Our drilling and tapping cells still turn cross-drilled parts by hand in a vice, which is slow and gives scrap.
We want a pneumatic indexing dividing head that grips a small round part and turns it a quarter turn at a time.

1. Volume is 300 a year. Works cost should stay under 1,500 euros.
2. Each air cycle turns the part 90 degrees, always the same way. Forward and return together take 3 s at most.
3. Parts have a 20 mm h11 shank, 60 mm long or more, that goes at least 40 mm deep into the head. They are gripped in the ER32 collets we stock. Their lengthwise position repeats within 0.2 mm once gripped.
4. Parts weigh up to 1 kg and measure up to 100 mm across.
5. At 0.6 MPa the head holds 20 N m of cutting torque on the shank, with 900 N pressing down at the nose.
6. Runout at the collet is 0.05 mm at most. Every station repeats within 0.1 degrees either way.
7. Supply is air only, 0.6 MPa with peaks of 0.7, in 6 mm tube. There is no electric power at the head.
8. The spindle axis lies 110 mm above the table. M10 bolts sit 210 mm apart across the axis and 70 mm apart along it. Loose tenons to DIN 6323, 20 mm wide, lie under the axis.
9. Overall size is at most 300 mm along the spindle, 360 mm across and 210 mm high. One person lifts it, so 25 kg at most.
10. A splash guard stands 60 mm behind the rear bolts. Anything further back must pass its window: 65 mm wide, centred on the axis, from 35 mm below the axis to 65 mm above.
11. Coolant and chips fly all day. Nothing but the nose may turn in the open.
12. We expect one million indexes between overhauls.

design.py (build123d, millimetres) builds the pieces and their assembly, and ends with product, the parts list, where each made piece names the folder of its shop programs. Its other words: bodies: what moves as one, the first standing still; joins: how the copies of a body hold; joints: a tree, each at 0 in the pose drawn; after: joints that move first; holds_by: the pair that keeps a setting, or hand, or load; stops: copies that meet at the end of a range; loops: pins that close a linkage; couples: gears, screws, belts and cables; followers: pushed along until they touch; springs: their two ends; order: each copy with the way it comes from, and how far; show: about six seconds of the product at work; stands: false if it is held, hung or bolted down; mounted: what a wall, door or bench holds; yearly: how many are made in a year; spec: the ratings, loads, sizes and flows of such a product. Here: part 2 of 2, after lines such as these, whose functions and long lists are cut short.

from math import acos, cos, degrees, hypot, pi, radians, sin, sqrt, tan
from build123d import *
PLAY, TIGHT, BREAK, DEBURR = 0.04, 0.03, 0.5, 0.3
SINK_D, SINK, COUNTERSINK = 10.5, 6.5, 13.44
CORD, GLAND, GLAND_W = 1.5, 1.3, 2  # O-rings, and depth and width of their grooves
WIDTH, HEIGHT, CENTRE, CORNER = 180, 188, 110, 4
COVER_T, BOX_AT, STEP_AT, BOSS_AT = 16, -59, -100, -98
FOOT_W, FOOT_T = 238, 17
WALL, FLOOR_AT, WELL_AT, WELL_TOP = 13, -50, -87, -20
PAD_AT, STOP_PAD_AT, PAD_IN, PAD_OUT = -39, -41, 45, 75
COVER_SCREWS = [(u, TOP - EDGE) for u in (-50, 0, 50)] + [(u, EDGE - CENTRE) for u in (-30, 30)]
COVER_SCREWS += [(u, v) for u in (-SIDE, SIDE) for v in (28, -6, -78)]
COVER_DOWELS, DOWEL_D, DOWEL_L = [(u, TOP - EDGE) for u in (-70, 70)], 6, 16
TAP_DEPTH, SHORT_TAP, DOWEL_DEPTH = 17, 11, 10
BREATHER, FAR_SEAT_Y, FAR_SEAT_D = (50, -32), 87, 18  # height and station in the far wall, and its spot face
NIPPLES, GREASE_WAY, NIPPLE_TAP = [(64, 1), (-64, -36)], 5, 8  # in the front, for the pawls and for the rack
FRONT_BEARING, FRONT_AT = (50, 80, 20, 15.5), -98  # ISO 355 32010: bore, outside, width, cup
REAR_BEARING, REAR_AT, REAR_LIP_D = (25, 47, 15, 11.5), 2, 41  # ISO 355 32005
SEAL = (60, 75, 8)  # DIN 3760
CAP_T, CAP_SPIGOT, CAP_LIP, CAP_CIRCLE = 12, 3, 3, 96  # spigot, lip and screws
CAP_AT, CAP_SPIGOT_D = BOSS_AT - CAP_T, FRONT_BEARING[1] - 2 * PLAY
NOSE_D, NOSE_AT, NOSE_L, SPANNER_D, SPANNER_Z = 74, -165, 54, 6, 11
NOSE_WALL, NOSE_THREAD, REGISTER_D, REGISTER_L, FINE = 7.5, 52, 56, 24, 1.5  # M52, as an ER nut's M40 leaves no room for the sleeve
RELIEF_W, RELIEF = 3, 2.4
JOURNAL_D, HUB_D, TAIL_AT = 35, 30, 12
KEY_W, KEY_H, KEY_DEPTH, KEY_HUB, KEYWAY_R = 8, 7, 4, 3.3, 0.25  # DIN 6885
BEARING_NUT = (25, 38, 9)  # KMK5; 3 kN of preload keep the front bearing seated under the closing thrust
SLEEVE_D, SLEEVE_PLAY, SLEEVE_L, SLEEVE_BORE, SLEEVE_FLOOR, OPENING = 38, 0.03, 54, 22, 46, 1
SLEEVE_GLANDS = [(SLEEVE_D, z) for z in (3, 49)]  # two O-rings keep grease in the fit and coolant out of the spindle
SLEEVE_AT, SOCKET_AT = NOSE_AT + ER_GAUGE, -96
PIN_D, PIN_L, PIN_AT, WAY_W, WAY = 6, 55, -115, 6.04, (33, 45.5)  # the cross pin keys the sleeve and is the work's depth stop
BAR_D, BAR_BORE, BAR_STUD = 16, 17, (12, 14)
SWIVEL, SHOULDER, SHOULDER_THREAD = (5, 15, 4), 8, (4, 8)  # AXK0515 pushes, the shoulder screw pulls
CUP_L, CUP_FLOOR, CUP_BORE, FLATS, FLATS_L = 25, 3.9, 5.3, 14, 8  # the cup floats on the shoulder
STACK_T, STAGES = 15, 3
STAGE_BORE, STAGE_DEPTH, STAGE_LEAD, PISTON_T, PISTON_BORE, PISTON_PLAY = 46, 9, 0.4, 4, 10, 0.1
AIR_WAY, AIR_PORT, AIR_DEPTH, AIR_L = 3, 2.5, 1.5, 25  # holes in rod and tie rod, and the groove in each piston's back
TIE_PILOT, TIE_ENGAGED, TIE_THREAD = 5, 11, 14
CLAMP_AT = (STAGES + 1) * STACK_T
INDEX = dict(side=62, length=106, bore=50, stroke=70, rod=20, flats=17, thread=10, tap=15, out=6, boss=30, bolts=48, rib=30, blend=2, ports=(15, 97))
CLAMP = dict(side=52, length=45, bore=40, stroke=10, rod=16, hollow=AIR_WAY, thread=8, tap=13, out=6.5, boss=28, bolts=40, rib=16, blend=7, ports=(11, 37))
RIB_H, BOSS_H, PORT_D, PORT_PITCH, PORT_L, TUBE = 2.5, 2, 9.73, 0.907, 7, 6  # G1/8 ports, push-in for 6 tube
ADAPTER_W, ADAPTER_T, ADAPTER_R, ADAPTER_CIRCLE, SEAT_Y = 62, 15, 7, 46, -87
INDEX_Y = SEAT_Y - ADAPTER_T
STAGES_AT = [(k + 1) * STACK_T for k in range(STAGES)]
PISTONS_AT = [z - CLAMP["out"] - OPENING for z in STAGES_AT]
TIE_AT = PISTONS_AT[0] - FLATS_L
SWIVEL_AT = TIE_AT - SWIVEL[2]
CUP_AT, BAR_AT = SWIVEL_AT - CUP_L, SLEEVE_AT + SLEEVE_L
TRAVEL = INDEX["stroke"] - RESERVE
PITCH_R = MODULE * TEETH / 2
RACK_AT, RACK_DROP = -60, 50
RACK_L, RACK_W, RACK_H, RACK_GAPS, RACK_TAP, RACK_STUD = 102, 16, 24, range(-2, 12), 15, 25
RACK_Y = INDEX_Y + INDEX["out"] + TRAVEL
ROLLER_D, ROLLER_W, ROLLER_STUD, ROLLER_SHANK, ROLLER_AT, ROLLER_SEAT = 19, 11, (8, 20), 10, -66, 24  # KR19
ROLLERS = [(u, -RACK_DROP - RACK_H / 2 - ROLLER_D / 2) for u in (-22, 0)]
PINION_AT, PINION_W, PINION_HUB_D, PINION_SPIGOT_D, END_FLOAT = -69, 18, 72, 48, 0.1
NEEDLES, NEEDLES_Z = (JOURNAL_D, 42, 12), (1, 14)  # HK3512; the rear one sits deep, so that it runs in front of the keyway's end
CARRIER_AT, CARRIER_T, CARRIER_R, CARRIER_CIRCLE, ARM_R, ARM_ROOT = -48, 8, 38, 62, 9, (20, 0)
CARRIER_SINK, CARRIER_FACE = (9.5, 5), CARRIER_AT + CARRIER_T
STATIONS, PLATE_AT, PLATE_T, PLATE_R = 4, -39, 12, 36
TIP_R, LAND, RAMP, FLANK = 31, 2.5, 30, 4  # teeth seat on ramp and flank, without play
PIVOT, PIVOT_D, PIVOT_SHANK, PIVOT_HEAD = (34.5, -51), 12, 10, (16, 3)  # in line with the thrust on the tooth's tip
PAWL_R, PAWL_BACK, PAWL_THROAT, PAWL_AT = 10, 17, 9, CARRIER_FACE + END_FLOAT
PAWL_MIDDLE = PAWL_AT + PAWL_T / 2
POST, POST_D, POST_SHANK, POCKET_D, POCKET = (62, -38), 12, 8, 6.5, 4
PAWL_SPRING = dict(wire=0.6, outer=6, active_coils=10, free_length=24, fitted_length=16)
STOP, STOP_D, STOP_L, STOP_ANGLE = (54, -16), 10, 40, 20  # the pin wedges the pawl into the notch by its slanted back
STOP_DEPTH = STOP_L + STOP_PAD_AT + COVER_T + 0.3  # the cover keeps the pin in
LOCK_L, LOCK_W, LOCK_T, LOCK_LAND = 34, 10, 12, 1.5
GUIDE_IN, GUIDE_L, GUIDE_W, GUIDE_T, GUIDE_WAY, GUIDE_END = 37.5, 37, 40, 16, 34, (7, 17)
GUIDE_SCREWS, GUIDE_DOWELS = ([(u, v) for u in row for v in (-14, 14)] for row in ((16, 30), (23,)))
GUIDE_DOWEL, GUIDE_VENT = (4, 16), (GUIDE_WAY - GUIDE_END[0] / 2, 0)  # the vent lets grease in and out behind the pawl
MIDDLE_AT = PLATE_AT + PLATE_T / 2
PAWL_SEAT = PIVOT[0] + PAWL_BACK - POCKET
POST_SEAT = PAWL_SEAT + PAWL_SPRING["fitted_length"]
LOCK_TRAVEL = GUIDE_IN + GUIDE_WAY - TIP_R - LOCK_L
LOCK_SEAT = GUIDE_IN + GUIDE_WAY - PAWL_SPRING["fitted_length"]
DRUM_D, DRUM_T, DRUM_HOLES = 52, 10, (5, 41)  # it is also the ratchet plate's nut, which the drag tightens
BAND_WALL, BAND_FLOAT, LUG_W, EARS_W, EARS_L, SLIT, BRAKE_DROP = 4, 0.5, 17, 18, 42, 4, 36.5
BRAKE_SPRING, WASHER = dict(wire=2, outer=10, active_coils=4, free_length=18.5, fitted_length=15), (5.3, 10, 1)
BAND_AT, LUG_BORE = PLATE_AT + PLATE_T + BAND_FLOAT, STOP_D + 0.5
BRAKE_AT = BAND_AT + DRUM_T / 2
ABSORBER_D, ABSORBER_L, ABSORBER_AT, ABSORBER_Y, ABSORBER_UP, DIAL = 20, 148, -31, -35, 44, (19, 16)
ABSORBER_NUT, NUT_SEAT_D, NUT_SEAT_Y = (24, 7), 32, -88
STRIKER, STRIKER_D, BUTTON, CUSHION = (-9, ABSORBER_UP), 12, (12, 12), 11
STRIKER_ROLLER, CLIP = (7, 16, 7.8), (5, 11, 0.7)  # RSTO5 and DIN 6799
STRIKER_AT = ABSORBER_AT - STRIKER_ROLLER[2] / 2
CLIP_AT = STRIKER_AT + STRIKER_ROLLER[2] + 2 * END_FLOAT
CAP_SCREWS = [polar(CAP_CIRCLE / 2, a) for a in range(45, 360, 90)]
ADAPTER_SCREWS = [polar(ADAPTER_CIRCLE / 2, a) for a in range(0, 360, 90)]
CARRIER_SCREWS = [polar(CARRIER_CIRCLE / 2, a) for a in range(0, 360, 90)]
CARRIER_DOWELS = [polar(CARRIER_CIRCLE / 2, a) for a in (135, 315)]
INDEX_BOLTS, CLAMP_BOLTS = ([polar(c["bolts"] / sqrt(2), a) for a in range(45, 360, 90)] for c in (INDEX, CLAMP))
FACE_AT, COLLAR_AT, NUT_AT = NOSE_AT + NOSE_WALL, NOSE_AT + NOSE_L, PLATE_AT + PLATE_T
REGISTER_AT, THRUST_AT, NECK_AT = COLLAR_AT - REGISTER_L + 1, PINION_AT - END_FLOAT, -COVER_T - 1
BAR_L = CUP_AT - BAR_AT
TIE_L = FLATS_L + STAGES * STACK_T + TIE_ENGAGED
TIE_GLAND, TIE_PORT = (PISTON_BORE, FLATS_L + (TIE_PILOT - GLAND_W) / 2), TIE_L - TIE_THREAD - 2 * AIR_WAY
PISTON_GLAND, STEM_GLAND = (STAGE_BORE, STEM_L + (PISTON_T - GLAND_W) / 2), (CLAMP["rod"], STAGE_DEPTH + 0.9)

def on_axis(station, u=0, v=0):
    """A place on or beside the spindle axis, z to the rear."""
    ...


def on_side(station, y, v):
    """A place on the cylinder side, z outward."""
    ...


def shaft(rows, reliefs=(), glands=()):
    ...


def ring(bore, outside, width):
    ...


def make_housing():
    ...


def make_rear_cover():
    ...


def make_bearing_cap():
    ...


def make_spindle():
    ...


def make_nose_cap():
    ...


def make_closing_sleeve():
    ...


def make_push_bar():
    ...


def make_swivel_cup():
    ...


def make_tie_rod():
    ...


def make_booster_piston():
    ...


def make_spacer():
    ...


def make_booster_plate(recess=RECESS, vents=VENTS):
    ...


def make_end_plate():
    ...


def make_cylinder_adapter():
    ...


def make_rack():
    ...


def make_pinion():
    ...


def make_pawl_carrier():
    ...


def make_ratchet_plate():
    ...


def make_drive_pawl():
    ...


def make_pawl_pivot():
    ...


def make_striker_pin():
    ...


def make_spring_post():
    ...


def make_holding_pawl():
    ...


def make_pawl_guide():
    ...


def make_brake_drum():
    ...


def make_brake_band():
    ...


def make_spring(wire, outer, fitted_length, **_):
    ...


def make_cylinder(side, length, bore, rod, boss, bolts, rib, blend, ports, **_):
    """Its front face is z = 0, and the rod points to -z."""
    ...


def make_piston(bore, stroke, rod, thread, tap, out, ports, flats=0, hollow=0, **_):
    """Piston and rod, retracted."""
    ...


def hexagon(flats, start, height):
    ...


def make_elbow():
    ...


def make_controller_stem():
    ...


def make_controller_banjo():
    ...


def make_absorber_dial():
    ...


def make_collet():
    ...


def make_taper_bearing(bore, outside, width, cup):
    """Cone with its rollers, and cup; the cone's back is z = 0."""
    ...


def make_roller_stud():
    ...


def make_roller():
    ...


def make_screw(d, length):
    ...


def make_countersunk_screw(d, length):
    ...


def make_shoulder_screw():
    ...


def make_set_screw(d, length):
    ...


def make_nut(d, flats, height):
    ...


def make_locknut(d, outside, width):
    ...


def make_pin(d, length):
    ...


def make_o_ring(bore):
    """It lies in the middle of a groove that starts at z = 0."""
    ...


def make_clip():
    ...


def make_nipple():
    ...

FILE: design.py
def make_breather():
    with BuildPart() as breather:
        add([shaft([(PORT_D, -PORT_L, 0.6), (PORT_D, 0), (11, 0), (11, 7, 1.5)]), hexagon(13, 0, 4)])
        add(shaft([(6, -PORT_L), (6, 5)]), mode=Mode.SUBTRACT)  # its crown is porous
    return breather.part


INDEX_PORTS = [Pos(RACK_AT, INDEX_Y - z, CENTRE - RACK_DROP + INDEX["side"] / 2 + RIB_H) for z in INDEX["ports"]]
CLAMP_PORTS = [Pos(CLAMP_AT + z, 0, CENTRE + CLAMP["side"] / 2 + RIB_H) * Rot(0, 0, -112) for z in CLAMP["ports"]]
ROD_PORTS, END_PORTS = [INDEX_PORTS[0], CLAMP_PORTS[0]], [INDEX_PORTS[1] * Rot(0, 0, 35), CLAMP_PORTS[1]]
O_RINGS = {"Sleeve seal": SLEEVE_D - 2 * CORD, "Piston seal": STAGE_BORE - 2 * CORD, "Stem seal": CLAMP["rod"], "Tie rod seal": PISTON_BORE - 2 * CORD}
BRAKE_SEAT = EARS_W / 2 + BRAKE_SPRING["fitted_length"]

if __name__ == "__main__":
    front_cone, front_cup = make_taper_bearing(*FRONT_BEARING)
    rear_cone, rear_cup = make_taper_bearing(*REAR_BEARING)
    screw, bolt, carrier_screw, guide_screw = make_screw(6, 20), make_screw(6, 110), make_screw(5, 12), make_screw(5, 25)
    dowel, elbow, pawl_spring = make_pin(DOWEL_D, DOWEL_L), make_elbow(), make_spring(**PAWL_SPRING)
    needles, guide_dowel, nipple = ring(JOURNAL_D + PLAY, *NEEDLES[1:]), make_pin(*GUIDE_DOWEL), make_nipple()
    booster_plate, booster_piston = make_booster_plate(), make_booster_piston()
    sleeve_seal, piston_seal, stem_seal, tie_seal = (make_o_ring(bore) for bore in O_RINGS.values())
    roller_stud, roller, stem, banjo = make_roller_stud(), make_roller(), make_controller_stem(), make_controller_banjo()
    flip = Rot(180, 0, 0)
    index_at = on_side(RACK_AT, INDEX_Y, -RACK_DROP)
    guide_at = on_axis(PAD_AT, -GUIDE_IN, LOCK_W / 2) * Rot(0, 0, 180)
    absorber_at = on_side(ABSORBER_AT, ABSORBER_Y, ABSORBER_UP)
    brake_at = on_side(BRAKE_AT, BRAKE_SEAT, -BRAKE_DROP)
    tip = ABSORBER_Y - STRIKER[0] + STRIKER_ROLLER[1] / 2
    absorber = shaft([(6.1, 45), (6.1, 0), (ABSORBER_D, 0, 1), (ABSORBER_D, ABSORBER_L, 1)])
    plunger = shaft([(BUTTON[0], tip, 1), (BUTTON[0], tip + BUTTON[1]), (6, tip + BUTTON[1]), (6, 40)])
    assembly = Compound(children=[
        on_axis(0) * make_housing(),  # Housing-1
        on_axis(0) * make_rear_cover(),  # Rear cover-1
        *[on_axis(-SINK, *p) * screw for p in COVER_SCREWS],  # Cover screw
        *[on_axis(-COVER_T - DOWEL_L / 2, *p) * dowel for p in COVER_DOWELS],  # Cover dowel
        on_axis(CAP_AT) * make_bearing_cap(),  # Bearing cap-1
        *[on_axis(CAP_AT + SINK, *p) * flip * screw for p in CAP_SCREWS],  # Cap screw
        on_axis(CAP_AT + CAP_LIP) * ring(*SEAL),  # Shaft seal-1
        on_axis(FRONT_AT) * front_cone,  # Front bearing cone-1
        on_axis(FRONT_AT) * front_cup,  # Front bearing cup-1
        on_axis(REAR_AT) * flip * rear_cone,  # Rear bearing cone-1
        on_axis(REAR_AT) * flip * rear_cup,  # Rear bearing cup-1
        on_axis(REAR_AT) * make_locknut(*BEARING_NUT),  # Bearing nut-1
        on_axis(0) * make_spindle(),  # Spindle-1
        on_axis(NOSE_AT) * make_nose_cap(),  # Nose cap-1
        on_axis(NOSE_AT) * make_collet(),  # Collet-1
        on_axis(SLEEVE_AT) * make_closing_sleeve(),  # Closing sleeve-1
        *[on_axis(SLEEVE_AT + z) * sleeve_seal for _, z in SLEEVE_GLANDS],  # Sleeve seal
        on_axis(SLEEVE_AT + SLEEVE_FLOOR) * flip * make_countersunk_screw(6, 20),  # Sleeve screw-1
        Pos(PIN_AT, 0, CENTRE - PIN_L / 2) * make_pin(PIN_D + TIGHT / 3, PIN_L),  # Sleeve pin-1
        on_axis(BAR_AT) * make_push_bar(),  # Push bar-1
        on_axis(CUP_AT) * make_swivel_cup(),  # Swivel cup-1
        on_axis(SWIVEL_AT) * ring(*SWIVEL),  # Swivel bearing-1
        on_axis(TIE_AT) * flip * make_shoulder_screw(),  # Swivel screw-1
        on_axis(TIE_AT) * make_tie_rod(),  # Tie rod-1
        on_axis(TIE_AT + TIE_GLAND[1]) * tie_seal,  # Tie rod seal-1
        *[on_axis(z) * booster_piston for z in PISTONS_AT],  # Booster piston
        *[on_axis(z + PISTON_GLAND[1]) * piston_seal for z in PISTONS_AT],  # Piston seal
        on_axis(0) * make_spacer(),  # Spacer-1
        *[on_axis(z) * booster_plate for z in STAGES_AT[:-1]],  # Booster plate
        on_axis(STAGES_AT[-1]) * make_end_plate(),  # End plate-1
        *[on_axis(z + STEM_GLAND[1]) * stem_seal for z in STAGES_AT],  # Stem seal
        on_axis(CLAMP_AT) * make_cylinder(**CLAMP),  # Clamp cylinder-1
        on_axis(CLAMP_AT - OPENING) * make_piston(**CLAMP),  # Clamp piston-1
        *[on_axis(CLAMP_AT + CLAMP["length"] - SINK, *p) * bolt for p in CLAMP_BOLTS],  # Clamp cylinder screw
        on_side(RACK_AT, SEAT_Y, -RACK_DROP) * make_cylinder_adapter(),  # Cylinder adapter-1
        *[index_at * Pos(*p, -SINK) * screw for p in ADAPTER_SCREWS],  # Adapter screw
        index_at * make_cylinder(**INDEX),  # Index cylinder-1
        index_at * Pos(0, 0, -TRAVEL) * make_piston(**INDEX),  # Index piston-1
        *[index_at * Pos(*p, INDEX["length"] - SINK) * bolt for p in INDEX_BOLTS],  # Index cylinder screw
        on_axis(RACK_AT, RACK_Y, -RACK_DROP) * make_rack(),  # Rack-1
        on_side(RACK_AT, RACK_Y - RACK_STUD / 2, -RACK_DROP) * make_set_screw(INDEX["thread"], RACK_STUD),  # Rack stud-1
        *[on_axis(ROLLER_AT, *p) * roller_stud for p in ROLLERS],  # Roller stud
        *[on_axis(ROLLER_AT, *p) * roller for p in ROLLERS],  # Roller
        on_axis(PINION_AT) * make_pinion(),  # Pinion-1
        *[on_axis(PINION_AT + z) * needles for z in NEEDLES_Z],  # Needle bearing
        on_axis(CARRIER_AT) * make_pawl_carrier(),  # Pawl carrier-1
        *[on_axis(CARRIER_FACE - CARRIER_SINK[1], *p) * carrier_screw for p in CARRIER_SCREWS],  # Carrier screw
        *[on_axis(CARRIER_FACE - DOWEL_L, *p) * dowel for p in CARRIER_DOWELS],  # Carrier dowel
        on_axis(CARRIER_AT, *STRIKER) * make_striker_pin(),  # Striker pin-1
        on_axis(STRIKER_AT, *STRIKER) * ring(STRIKER_ROLLER[0] + PLAY, *STRIKER_ROLLER[1:]),  # Striker roller-1
        on_axis(CLIP_AT, *STRIKER) * make_clip(),  # Striker clip-1
        on_axis(CARRIER_AT, *PIVOT) * make_pawl_pivot(),  # Pawl pivot-1
        on_axis(CARRIER_AT, *POST) * make_spring_post(),  # Spring post-1
        on_axis(PAWL_AT, *PIVOT) * make_drive_pawl(),  # Drive pawl-1
        on_side(PAWL_MIDDLE, POST_SEAT, POST[1]) * pawl_spring,  # Pawl spring-1
        on_axis(PLATE_AT) * make_ratchet_plate(),  # Ratchet plate-1
        on_axis(MIDDLE_AT, 0, HUB_D / 2 - KEY_DEPTH + KEY_H / 2) * Box(KEY_W, KEY_H, PLATE_T),  # Key-1
        on_axis(NUT_AT) * make_brake_drum(),  # Brake drum-1
        on_axis(BAND_AT) * make_brake_band(),  # Brake band-1
        brake_at * make_spring(**BRAKE_SPRING),  # Brake spring-1
        brake_at * flip * ring(*WASHER),  # Brake washer-1
        brake_at * flip * Pos(0, 0, WASHER[2]) * make_screw(5, 35),  # Brake screw-1
        on_axis(STOP_PAD_AT - STOP_DEPTH, *STOP) * make_pin(STOP_D + TIGHT / 2, STOP_L),  # Stop pin-1
        guide_at * Pos(TIP_R - GUIDE_IN, 0) * make_holding_pawl(),  # Holding pawl-1
        on_side(MIDDLE_AT, -LOCK_SEAT, LOCK_W / 2) * pawl_spring,  # Pawl spring-2
        guide_at * make_pawl_guide(),  # Pawl guide-1
        *[guide_at * Pos(*p, GUIDE_T) * guide_screw for p in GUIDE_SCREWS],  # Guide screw
        *[guide_at * Pos(*p, -GUIDE_DOWEL[1] / 2) * guide_dowel for p in GUIDE_DOWELS],  # Guide dowel
        absorber_at * absorber,  # Shock absorber-1
        absorber_at * plunger,  # Absorber plunger-1
        absorber_at * Pos(0, 0, ABSORBER_L) * make_absorber_dial(),  # Absorber dial-1
        on_side(ABSORBER_AT, NUT_SEAT_Y, ABSORBER_UP) * make_nut(ABSORBER_D, *ABSORBER_NUT),  # Absorber nut-1
        *[port * stem for port in ROD_PORTS],  # Speed controller
        *[port * banjo for port in ROD_PORTS],  # Controller banjo
        *[port * elbow for port in END_PORTS],  # Elbow
        *[on_axis(STEP_AT, *p) * flip * nipple for p in NIPPLES],  # Grease nipple
        on_side(BREATHER[1], FAR_SEAT_Y, BREATHER[0]) * flip * make_breather(),  # Breather-1
    ])


def made(folder, material, finish, *threads):
    return {"folder": folder, "material": material, "finish": finish, "threads": list(threads)}


def bought(name, finish="steel", *threads, **more):
    return {"bought": name, "finish": finish, **({"threads": list(threads)} if threads else {}), **more}


def male(d, pitch, start, end):
    return {"male": True, "d": d, "pitch": pitch, "from": [0, 0, start], "to": [0, 0, end]}


def female(*sizes):
    return {**male(*sizes), "male": False}


def port_threads(side, ports, **_):
    top = side / 2 + RIB_H
    return [{"male": False, "d": PORT_D, "pitch": PORT_PITCH, "from": [0, top, z], "to": [0, top - PORT_L - 1.5, z]} for z in ports]


def rod_thread(pitch, thread, tap, out, **_):
    return female(thread, pitch, -out, tap - out)


def thrust(cylinder, bar=6, stages=0):
    return round(bar / 10 * pi / 4 * (cylinder["bore"] ** 2 + stages * (STAGE_BORE ** 2 - cylinder["rod"] ** 2)))


def copies(name, count):
    return [f"{name}-{k + 1}" for k in range(count)]


def point(station, u=0, v=0):
    return [station, u, CENTRE + v]


def put(way, travel, *names):
    return {"put": list(names), "from": way, "travel": travel}


def sealed(name, *rings):
    """A piece takes its O-rings aside, and goes in from the front."""
    return [{"group": name, "steps": [{"put": [name]}, *[put(BACK, 70, o_ring) for o_ring in rings]]}, put(FRONT, 70, "@" + name)]


BACK, FRONT, NEAR, FAR, UP = [1, 0, 0], [-1, 0, 0], [0, -1, 0], [0, 1, 0], [0, 0, 1]
BLUE, BLACKENED = "#2f86d2 paint", "blackened steel"
MILD, C45, ALLOY, CASE, TOOL = "mild steel S235", "steel C45", "alloy steel 42CrMo4", "case-hardening steel 16MnCr5", "tool steel O1"
ALUMINIUM, BRASS, BRONZE = "aluminium 6061-T6", "brass C360", "phosphor bronze"
INDEX_UNIT, CLAMP_UNIT = (f"compact air cylinder {c['bore']} x {c['stroke']}, double acting, 10 bar" for c in (INDEX, CLAMP))
CLAMP_UNIT += ", plain hollow rod"
ABSORBER_UNIT = "adjustable hydraulic shock absorber M20x1.5, stroke 12, 17 J, spring return"
CONTROLLER_UNIT, FITTING = "speed controller G1/8 with sealing ring, push-in 6", male(PORT_D, PORT_PITCH, 0, -PORT_L)
ABSORBER_THREAD = {"male": False, "d": ABSORBER_D, "pitch": FINE, "from": [NUT_SEAT_Y, ABSORBER_UP, ABSORBER_AT], "to": [WALL - WIDTH / 2, ABSORBER_UP, ABSORBER_AT]}
SWING = degrees(TRAVEL / PITCH_R)

product = {
    "name": "Pneumatic indexing head",
    "yearly": 300,
    "pieces": {
        "Housing": made("housing", "cast iron", BLUE, ABSORBER_THREAD),
        "Rear cover": made("rear_cover", MILD, BLUE),
        "Bearing cap": made("bearing_cap", MILD, BLUE),
        "Spacer": made("spacer", MILD, BLUE),
        "Cylinder adapter": made("cylinder_adapter", MILD, BLUE),
        "Spindle": made("spindle", CASE, "steel", male(NOSE_THREAD, FINE, FACE_AT, REGISTER_AT - RELIEF_W),
                        male(HUB_D, FINE, NECK_AT, NUT_AT + 1), male(BEARING_NUT[0], FINE, TAIL_AT, REAR_AT + 1)),
        "Nose cap": made("nose_cap", ALLOY, "steel", female(NOSE_THREAD, FINE, NOSE_WALL + 4, NOSE_L - REGISTER_L)),
        "Closing sleeve": made("closing_sleeve", CASE, "steel"),
        "Push bar": made("push_bar", C45, BLACKENED, male(BAR_STUD[0], 1.75, BAR_L + BAR_STUD[1], BAR_L + RELIEF_W)),
        "Swivel cup": made("swivel_cup", C45, BLACKENED, female(BAR_STUD[0], 1.75, 0, TAP_DEPTH)),
        "Tie rod": made("tie_rod", C45, BLACKENED, male(CLAMP["thread"], 1.25, TIE_L, TIE_L - TIE_THREAD)),
        "Booster piston": made("booster_piston", BRASS, "brass"),
        "Booster plate": made("booster_plate", ALUMINIUM, BLUE),
        "End plate": made("end_plate", ALUMINIUM, BLUE),
        "Rack": made("rack", ALLOY, "steel"),
        "Pinion": made("pinion", ALLOY, "steel"),
        "Pawl carrier": made("pawl_carrier", C45, BLACKENED),
        "Ratchet plate": made("ratchet_plate", TOOL, "steel"),
        "Drive pawl": made("drive_pawl", TOOL, "steel"),
        "Pawl pivot": made("pawl_pivot", CASE, "steel"),
        "Striker pin": made("striker_pin", CASE, "steel"),
        "Spring post": made("spring_post", C45, BLACKENED),
        "Holding pawl": made("holding_pawl", TOOL, "steel"),
        "Pawl guide": made("pawl_guide", C45, BLACKENED),
        "Pawl spring": made("pawl_spring", "spring steel", "steel"),
        "Brake drum": made("brake_drum", ALLOY, "steel", female(HUB_D, FINE, 0, DRUM_T)),
        "Brake band": made("brake_band", BRONZE, "bronze"),
        "Brake spring": made("brake_spring", "spring steel", "steel"),
        "Index cylinder": bought(INDEX_UNIT, "aluminium", *port_threads(**INDEX), material="aluminium", grams=650),
        "Index piston": bought(INDEX_UNIT, "chrome", rod_thread(1.5, **INDEX), grams=270),
        "Clamp cylinder": bought(CLAMP_UNIT, "aluminium", *port_threads(**CLAMP), material="aluminium", grams=210),
        "Clamp piston": bought(CLAMP_UNIT, "chrome", rod_thread(1.25, **CLAMP), grams=80),
        "Shock absorber": bought(ABSORBER_UNIT, BLACKENED, male(ABSORBER_D, FINE, 0, ABSORBER_L), grams=200),
        "Absorber plunger": bought(ABSORBER_UNIT, "chrome", grams=20),
        "Absorber dial": bought(ABSORBER_UNIT, "aluminium", grams=12),
        "Absorber nut": bought("locknut M20x1.5, 24 across flats", "zinc steel", female(ABSORBER_D, FINE, 0, ABSORBER_NUT[1])),
        "Speed controller": bought(CONTROLLER_UNIT, "nickel", FITTING, material="brass", grams=20),
        "Controller banjo": bought(CONTROLLER_UNIT, "black plastic", material="PBT", grams=4),
        "Elbow": bought("push-in elbow G1/8 with sealing ring, tube 6", "black plastic", FITTING, material="brass", grams=12),  # a PBT body that swivels on a brass thread
        "Collet": bought("ER32 spring collet 20", material="spring steel"),
        "Front bearing cone": bought("tapered roller bearing 32010"),
        "Front bearing cup": bought("tapered roller bearing 32010"),
        "Rear bearing cone": bought("tapered roller bearing 32005"),
        "Rear bearing cup": bought("tapered roller bearing 32005"),
        "Swivel bearing": bought("needle thrust bearing AXK0515 with two washers AS0515"),
        "Striker roller": bought("needle support roller RSTO5"),
        "Needle bearing": bought("needle bearing HK3512"),
        "Roller stud": bought("cam follower KR19", "steel", male(ROLLER_STUD[0], 1.25, -ROLLER_SHANK, -ROLLER_STUD[1])),
        "Roller": bought("cam follower KR19"),
        "Shaft seal": bought("radial shaft seal 60x75x8 NBR", "black rubber", material="rubber NBR"),
        **{name: bought(f"ORING {bore:g}x{CORD}", "black rubber", material="rubber NBR") for name, bore in O_RINGS.items()},
        "Grease nipple": bought("grease nipple DIN 71412 A M6", "zinc steel", male(6, 1, 0, -5.5)),
        "Breather": bought("sintered bronze breather G1/8", "brass", FITTING, material="brass"),
        "Bearing nut": bought("locknut KMK5 with locking screw", "steel", female(BEARING_NUT[0], FINE, 0, BEARING_NUT[2])),
        "Swivel screw": bought("shoulder screw 5 x 8, thread M4", BLACKENED, male(SHOULDER_THREAD[0], 0.7, 0, -SHOULDER_THREAD[1])),
        "Striker clip": bought("DIN6799 5"),
        "Brake washer": bought("ISO7089 M5"),
        "Key": bought("parallel key DIN 6885 B 8x7x12"),
        "Stop pin": bought("hardened dowel pin ISO 8734 10 m6 x 40"),
        "Sleeve pin": bought("hardened dowel pin ISO 8734 6 m6 x 55"),
        "Guide dowel": bought("ISO2338 4x16"),
        "Cover dowel": bought("ISO2338 6x16"),
        "Carrier dowel": bought("ISO2338 6x16"),
        "Rack stud": bought("ISO4026 M10x25", BLACKENED),
        "Cover screw": bought("ISO4762 M6x20", BLACKENED),
        "Cap screw": bought("ISO4762 M6x20", BLACKENED),
        "Adapter screw": bought("ISO4762 M6x20", BLACKENED),
        "Index cylinder screw": bought("ISO4762 M6x110", BLACKENED),
        "Clamp cylinder screw": bought("ISO4762 M6x110", BLACKENED),
        "Carrier screw": bought("ISO4762 M5x12", BLACKENED),
        "Guide screw": bought("ISO4762 M5x25", BLACKENED),
        "Brake screw": bought("ISO4762 M5x35", BLACKENED),
        "Sleeve screw": bought("ISO10642 M6x20", BLACKENED),
    },
    "bodies": {
        "frame": ["Housing-1"],
        "rack": ["Rack-1", "Rack stud-1", "Index piston-1"],
        "carrier": ["Pinion-1", "Pawl carrier-1", "Striker pin-1", "Striker clip-1", "Pawl pivot-1", "Spring post-1", "Pawl spring-1",
                    *copies("Needle bearing", 2), *copies("Carrier screw", 4), *copies("Carrier dowel", 2)],
        "drive pawl": ["Drive pawl-1"],
        "spindle": ["Spindle-1", "Nose cap-1", "Collet-1", "Sleeve pin-1", "Ratchet plate-1", "Key-1", "Brake drum-1",
                    "Front bearing cone-1", "Rear bearing cone-1", "Bearing nut-1"],
        "holding pawl": ["Holding pawl-1"],
        "plunger": ["Absorber plunger-1"],
        "clamp rod": ["Clamp piston-1", "Tie rod-1", "Tie rod seal-1", "Swivel screw-1", "Swivel bearing-1",
                      *copies("Booster piston", STAGES), *copies("Piston seal", STAGES)],
        "closer": ["Closing sleeve-1", "Sleeve screw-1", "Push bar-1", "Swivel cup-1", *copies("Sleeve seal", 2)],
        "striker roller": ["Striker roller-1"],
        "near roller": ["Roller-1"],
        "middle roller": ["Roller-2"],
    },
    "joins": [
        # stop pin, sleeve pin and dowels are m6 in H7, a drive fit
        *[[pin, "Housing-1", "press"] for pin in ("Stop pin-1", "Front bearing cup-1", *copies("Cover dowel", 2), *copies("Guide dowel", 2))],
        *[[pin, "Pawl carrier-1", "press"] for pin in ("Striker pin-1", "Pawl pivot-1", "Spring post-1")],
        *[[part, "Pinion-1", "press"] for part in copies("Needle bearing", 2) + copies("Carrier dowel", 2)],
        ["Rear bearing cup-1", "Rear cover-1", "press"], ["Shaft seal-1", "Bearing cap-1", "press"],
        ["Front bearing cone-1", "Spindle-1", "press"], ["Sleeve pin-1", "Spindle-1", "press"], ["Collet-1", "Nose cap-1", "snap"],
        # medium thread locker
        *[[*pair, "glue"] for pair in (
            ("Rack stud-1", "Rack-1"), ("Rack stud-1", "Index piston-1"), ("Roller stud-1", "Housing-1"), ("Roller stud-2", "Housing-1"),
            ("Push bar-1", "Swivel cup-1"), ("Swivel screw-1", "Tie rod-1"), ("Brake drum-1", "Spindle-1"), ("Brake screw-1", "Brake band-1"))],
        *[[screw, part, "glue"] for name, part in (("Carrier screw", "Pinion-1"), ("Guide screw", "Housing-1")) for screw in copies(name, 4)],
    ],
    "joints": [
        {"name": "index", "type": "slide", "on": "frame", "moves": "rack", "at": point(RACK_AT, INDEX_Y, -RACK_DROP), "axis": FAR, "range": [-TRAVEL, 0]},
        {"name": "swing", "type": "hinge", "on": "frame", "moves": "carrier", "at": point(RACK_AT), "axis": BACK, "range": [-SWING, 0]},
        {"name": "pawl", "type": "hinge", "on": "carrier", "moves": "drive pawl", "at": point(PAWL_MIDDLE, *PIVOT), "axis": FRONT, "range": [0, 14]},
        {"name": "spindle", "type": "hinge", "on": "frame", "moves": "spindle", "at": point(FRONT_AT + 10), "axis": BACK, "after": {"index": -TRAVEL},
         "holds_by": ["Brake band-1", "Brake drum-1"]},
        {"name": "lock", "type": "slide", "on": "frame", "moves": "holding pawl", "at": point(MIDDLE_AT, -LOCK_SEAT, LOCK_W / 2), "axis": NEAR, "range": [0, LOCK_TRAVEL]},
        {"name": "striker roller", "type": "hinge", "on": "carrier", "moves": "striker roller", "at": point(ABSORBER_AT, *STRIKER), "axis": BACK},
        {"name": "cushion", "type": "slide", "on": "frame", "moves": "plunger", "at": point(ABSORBER_AT, ABSORBER_Y, ABSORBER_UP), "axis": FAR, "range": [0, CUSHION]},
        # clamp and sleeve stop at 0 on work of 20; on work of 19 the collet bends and they go 4.4 further
        {"name": "clamp", "type": "slide", "on": "frame", "moves": "clamp rod", "at": point(CLAMP_AT), "axis": BACK, "range": [0, OPENING]},
        {"name": "sleeve", "type": "slide", "on": "spindle", "moves": "closer", "at": point(PIN_AT), "axis": BACK, "range": [0, OPENING]},
        *[{"name": name, "type": "hinge", "on": "frame", "moves": name, "at": point(RACK_AT, *place), "axis": BACK}
          for name, place in zip(("near roller", "middle roller"), ROLLERS)],
    ],
    "stops": [
        {"joint": "index", "at": 0, "between": ["Drive pawl-1", "Stop pin-1"]},
        {"joint": "index", "at": -TRAVEL, "between": ["Index piston-1", "Index cylinder-1"]},
        {"joint": "clamp", "at": 0, "between": ["Closing sleeve-1", "Collet-1"]},
        {"joint": "clamp", "at": OPENING, "between": ["Clamp piston-1", "Clamp cylinder-1"]},
    ],
    "loops": [{"between": ["clamp rod", "closer"], "at": point(SWIVEL_AT - CUP_FLOOR / 2), "axis": BACK}],  # the swivel bearing
    "couples": [
        {"follows": "swing", "drive": "index", "ratio": degrees(1 / PITCH_R), "between": ["Pinion-1", "Rack-1"]},
        {"follows": "near roller", "drive": "index", "between": ["Roller-1", "Rack-1"], "friction": True},
        {"follows": "middle roller", "drive": "index", "between": ["Roller-2", "Rack-1"], "friction": True},
    ],
    "followers": [
        {"joint": "pawl", "between": ["Drive pawl-1", "Ratchet plate-1"], "toward": -1},
        {"joint": "lock", "between": ["Holding pawl-1", "Ratchet plate-1"], "toward": -1},
        {"joint": "cushion", "between": ["Absorber plunger-1", "Striker roller-1"], "toward": 1},
    ],
    "springs": [
        {"copy": "Pawl spring-1", "from": ["carrier", point(PAWL_MIDDLE, POST_SEAT, POST[1])], "to": ["drive pawl", point(PAWL_MIDDLE, PAWL_SEAT, POST[1])]},
        {"copy": "Pawl spring-2", "from": ["frame", point(MIDDLE_AT, -GUIDE_IN - GUIDE_WAY, LOCK_W / 2)], "to": ["holding pawl", point(MIDDLE_AT, -LOCK_SEAT, LOCK_W / 2)]},
        {"copy": "Brake spring-1", "from": ["frame", point(BRAKE_AT, BRAKE_SEAT, -BRAKE_DROP)], "to": ["frame", point(BRAKE_AT, EARS_W / 2, -BRAKE_DROP)]},
    ],
    "order": [
        {"put": ["Housing-1"]},
        put(BACK, 60, "Stop pin-1", *copies("Cover dowel", 2), *copies("Guide dowel", 2)),
        put(BACK, 90, "Roller stud-1", "Roller-1"),
        put(BACK, 90, "Roller stud-2", "Roller-2"),
        put(NEAR, 40, "Cylinder adapter-1"),
        put(NEAR, 40, *copies("Adapter screw", 4)),
        {"group": "drive", "steps": [{"put": ["Rack-1"]}, put(NEAR, 30, "Rack stud-1"), put(NEAR, 30, "Index cylinder-1", "Index piston-1")]},
        put(NEAR, 200, "@drive"),
        put(NEAR, 130, *copies("Index cylinder screw", 4)),
        put(FRONT, 40, "Front bearing cone-1", "Front bearing cup-1"),  # the cone is pressed onto the spindle and goes in with it
        put(FRONT, 140, "Spindle-1"),
        {"group": "cap", "steps": [{"put": ["Bearing cap-1"]}, put(BACK, 20, "Shaft seal-1")]},
        put(FRONT, 80, "@cap"),
        put(FRONT, 40, *copies("Cap screw", 4)),
        {"group": "carrier", "steps": [
            {"put": ["Pinion-1"]},
            put(FRONT, 40, "Needle bearing-1"),
            put(BACK, 40, "Needle bearing-2"),
            put(BACK, 20, "Pawl carrier-1"),
            put(BACK, 30, "Striker pin-1", "Spring post-1", *copies("Carrier dowel", 2)),
            put(BACK, 30, *copies("Carrier screw", 4)),
            put(BACK, 20, "Striker roller-1"),
            put(NEAR, 15, "Striker clip-1"),
            put(NEAR, 15, "Pawl spring-1"),
            {"put": ["Drive pawl-1"], "path": [[0, -6, 0], [30, 0, 0]]},
            put(BACK, 30, "Pawl pivot-1")]},
        put(BACK, 100, "@carrier"),
        {"put": ["Key-1"], "path": [[0, 0, 8], [70, 0, 0]]},
        put(BACK, 70, "Ratchet plate-1"),
        put(BACK, 60, "Brake drum-1"),
        {"group": "brake", "steps": [{"put": ["Brake screw-1"]}, *[put(NEAR, 40, f"Brake {name}-1") for name in ("washer", "spring", "band")]]},
        put(BACK, 60, "@brake"),  # then the screw draws the spring to its fitted length
        {"group": "lock", "steps": [{"put": ["Pawl guide-1"]}, put(FAR, 40, "Pawl spring-2"), put(FAR, 40, "Holding pawl-1")]},
        put(BACK, 70, "@lock"),
        put(BACK, 40, *copies("Guide screw", 4)),
        put(NEAR, 90, "Shock absorber-1", "Absorber plunger-1", "Absorber dial-1"),
        put(NEAR, 130, "Absorber nut-1"),
        put(BACK, 50, "Rear cover-1"),
        put(BACK, 40, *copies("Cover screw", len(COVER_SCREWS))),
        put(BACK, 40, "Rear bearing cone-1", "Rear bearing cup-1"),
        put(BACK, 40, "Bearing nut-1"),
        put(BACK, 40, "Spacer-1"),
        {"group": "closer", "steps": [
            {"put": ["Clamp cylinder-1", "Clamp piston-1"]},
            *[step for k, plate in ((3, "End plate-1"), (2, "Booster plate-2"), (1, "Booster plate-1"))
              for step in sealed(plate, f"Stem seal-{k}") + sealed(f"Booster piston-{k}", f"Piston seal-{k}")],
            *sealed("Tie rod-1", "Tie rod seal-1"),  # air on the rod side holds the cylinder's piston against the spanner
            *[put(FRONT, 40, name) for name in ("Swivel bearing-1", "Swivel cup-1", "Swivel screw-1", "Push bar-1")]]},
        put(BACK, 200, "@closer"),
        put(BACK, 130, *copies("Clamp cylinder screw", 4)),
        *sealed("Closing sleeve-1", *copies("Sleeve seal", 2)),
        put(FRONT, 90, "Sleeve screw-1"),  # dry, so that the closer comes off for service; the pin, half in, holds the sleeve against the key
        put(UP, 70, "Sleeve pin-1"),
        {"group": "nose", "steps": [{"put": ["Nose cap-1"]}, put(BACK, 70, "Collet-1")]},  # it is tilted in behind the lip
        put(FRONT, 70, "@nose"),
        *[put(UP, 20, f"Speed controller-{k}", f"Controller banjo-{k}") for k in (1, 2)],
        put(UP, 15, *copies("Elbow", 2)),
        put(FAR, 15, "Breather-1"),
        put(FRONT, 15, *copies("Grease nipple", 2)),
    ],
    "show": [
        {"move": {"clamp": OPENING}, "seconds": 0.5},
        {"move": {"clamp": 0}, "seconds": 0.5},
        *[step for k in (1, 2) for step in (
            {"move": {"index": -TRAVEL}, "seconds": 0.9},
            {"move": {"index": -2 * pi * PITCH_R / STATIONS}, "seconds": 0.2},
            {"move": {"index": 0, "spindle": k * 360 / STATIONS}, "seconds": 1.4})],
    ],
    "stands": False,
    "mounted": ["Housing-1"],
    "spec": {
        "size": [CLAMP_AT + CLAMP["length"] - NOSE_AT, FOOT_W / 2 + INDEX["length"] - INDEX_Y, HEIGHT],
        "grams": 21000,
        # of an ER32 chuck the sleeve has only the cone: it takes the standard collets, but no standard nut
        "mates": [["Collet-1", "ER32 collet"], ["Closing sleeve-1", "ER32 chuck"], ["Index cylinder-1", "G1/8 port"], ["Clamp cylinder-1", "G1/8 port"],
                  ["Elbow-1", "push-in 6"], ["Controller banjo-1", "push-in 6"]],
        "work": [{"drive": "index", "by": "fluid", "out": "swing", "travel": SWING, "newtons": 21000, "rated": thrust(INDEX)},
                 {"drive": "clamp", "by": "fluid", "out": "sleeve", "travel": OPENING, "newtons": 3000, "rated": thrust(CLAMP, 6, STAGES)}],
        "loads": [{"on": "Collet-1", "newtons": 1000, "way": [0, 0, -1], "at": point(NOSE_AT)}, {"joint": "spindle", "newton_metres": 21},
                  {"joint": "index", "newtons": thrust(INDEX, 7)}, {"joint": "clamp", "newtons": thrust(CLAMP, 7, STAGES)}],
        "flows": [{"of": "air", "bar": 6, "in": (port * Pos(15, 0, 12)).position, "out": (port * Pos(0, 0, -15)).position, "bore": 3}
                  for port in ROD_PORTS + END_PORTS]
        + [{"of": "air", "bar": 6, "in": (END_PORTS[1] * Pos(15, 0, 12)).position, "out": point(z + STACK_T, AIR_L / 2 - AIR_WAY), "bore": 1} for z in PISTONS_AT],
    },
}
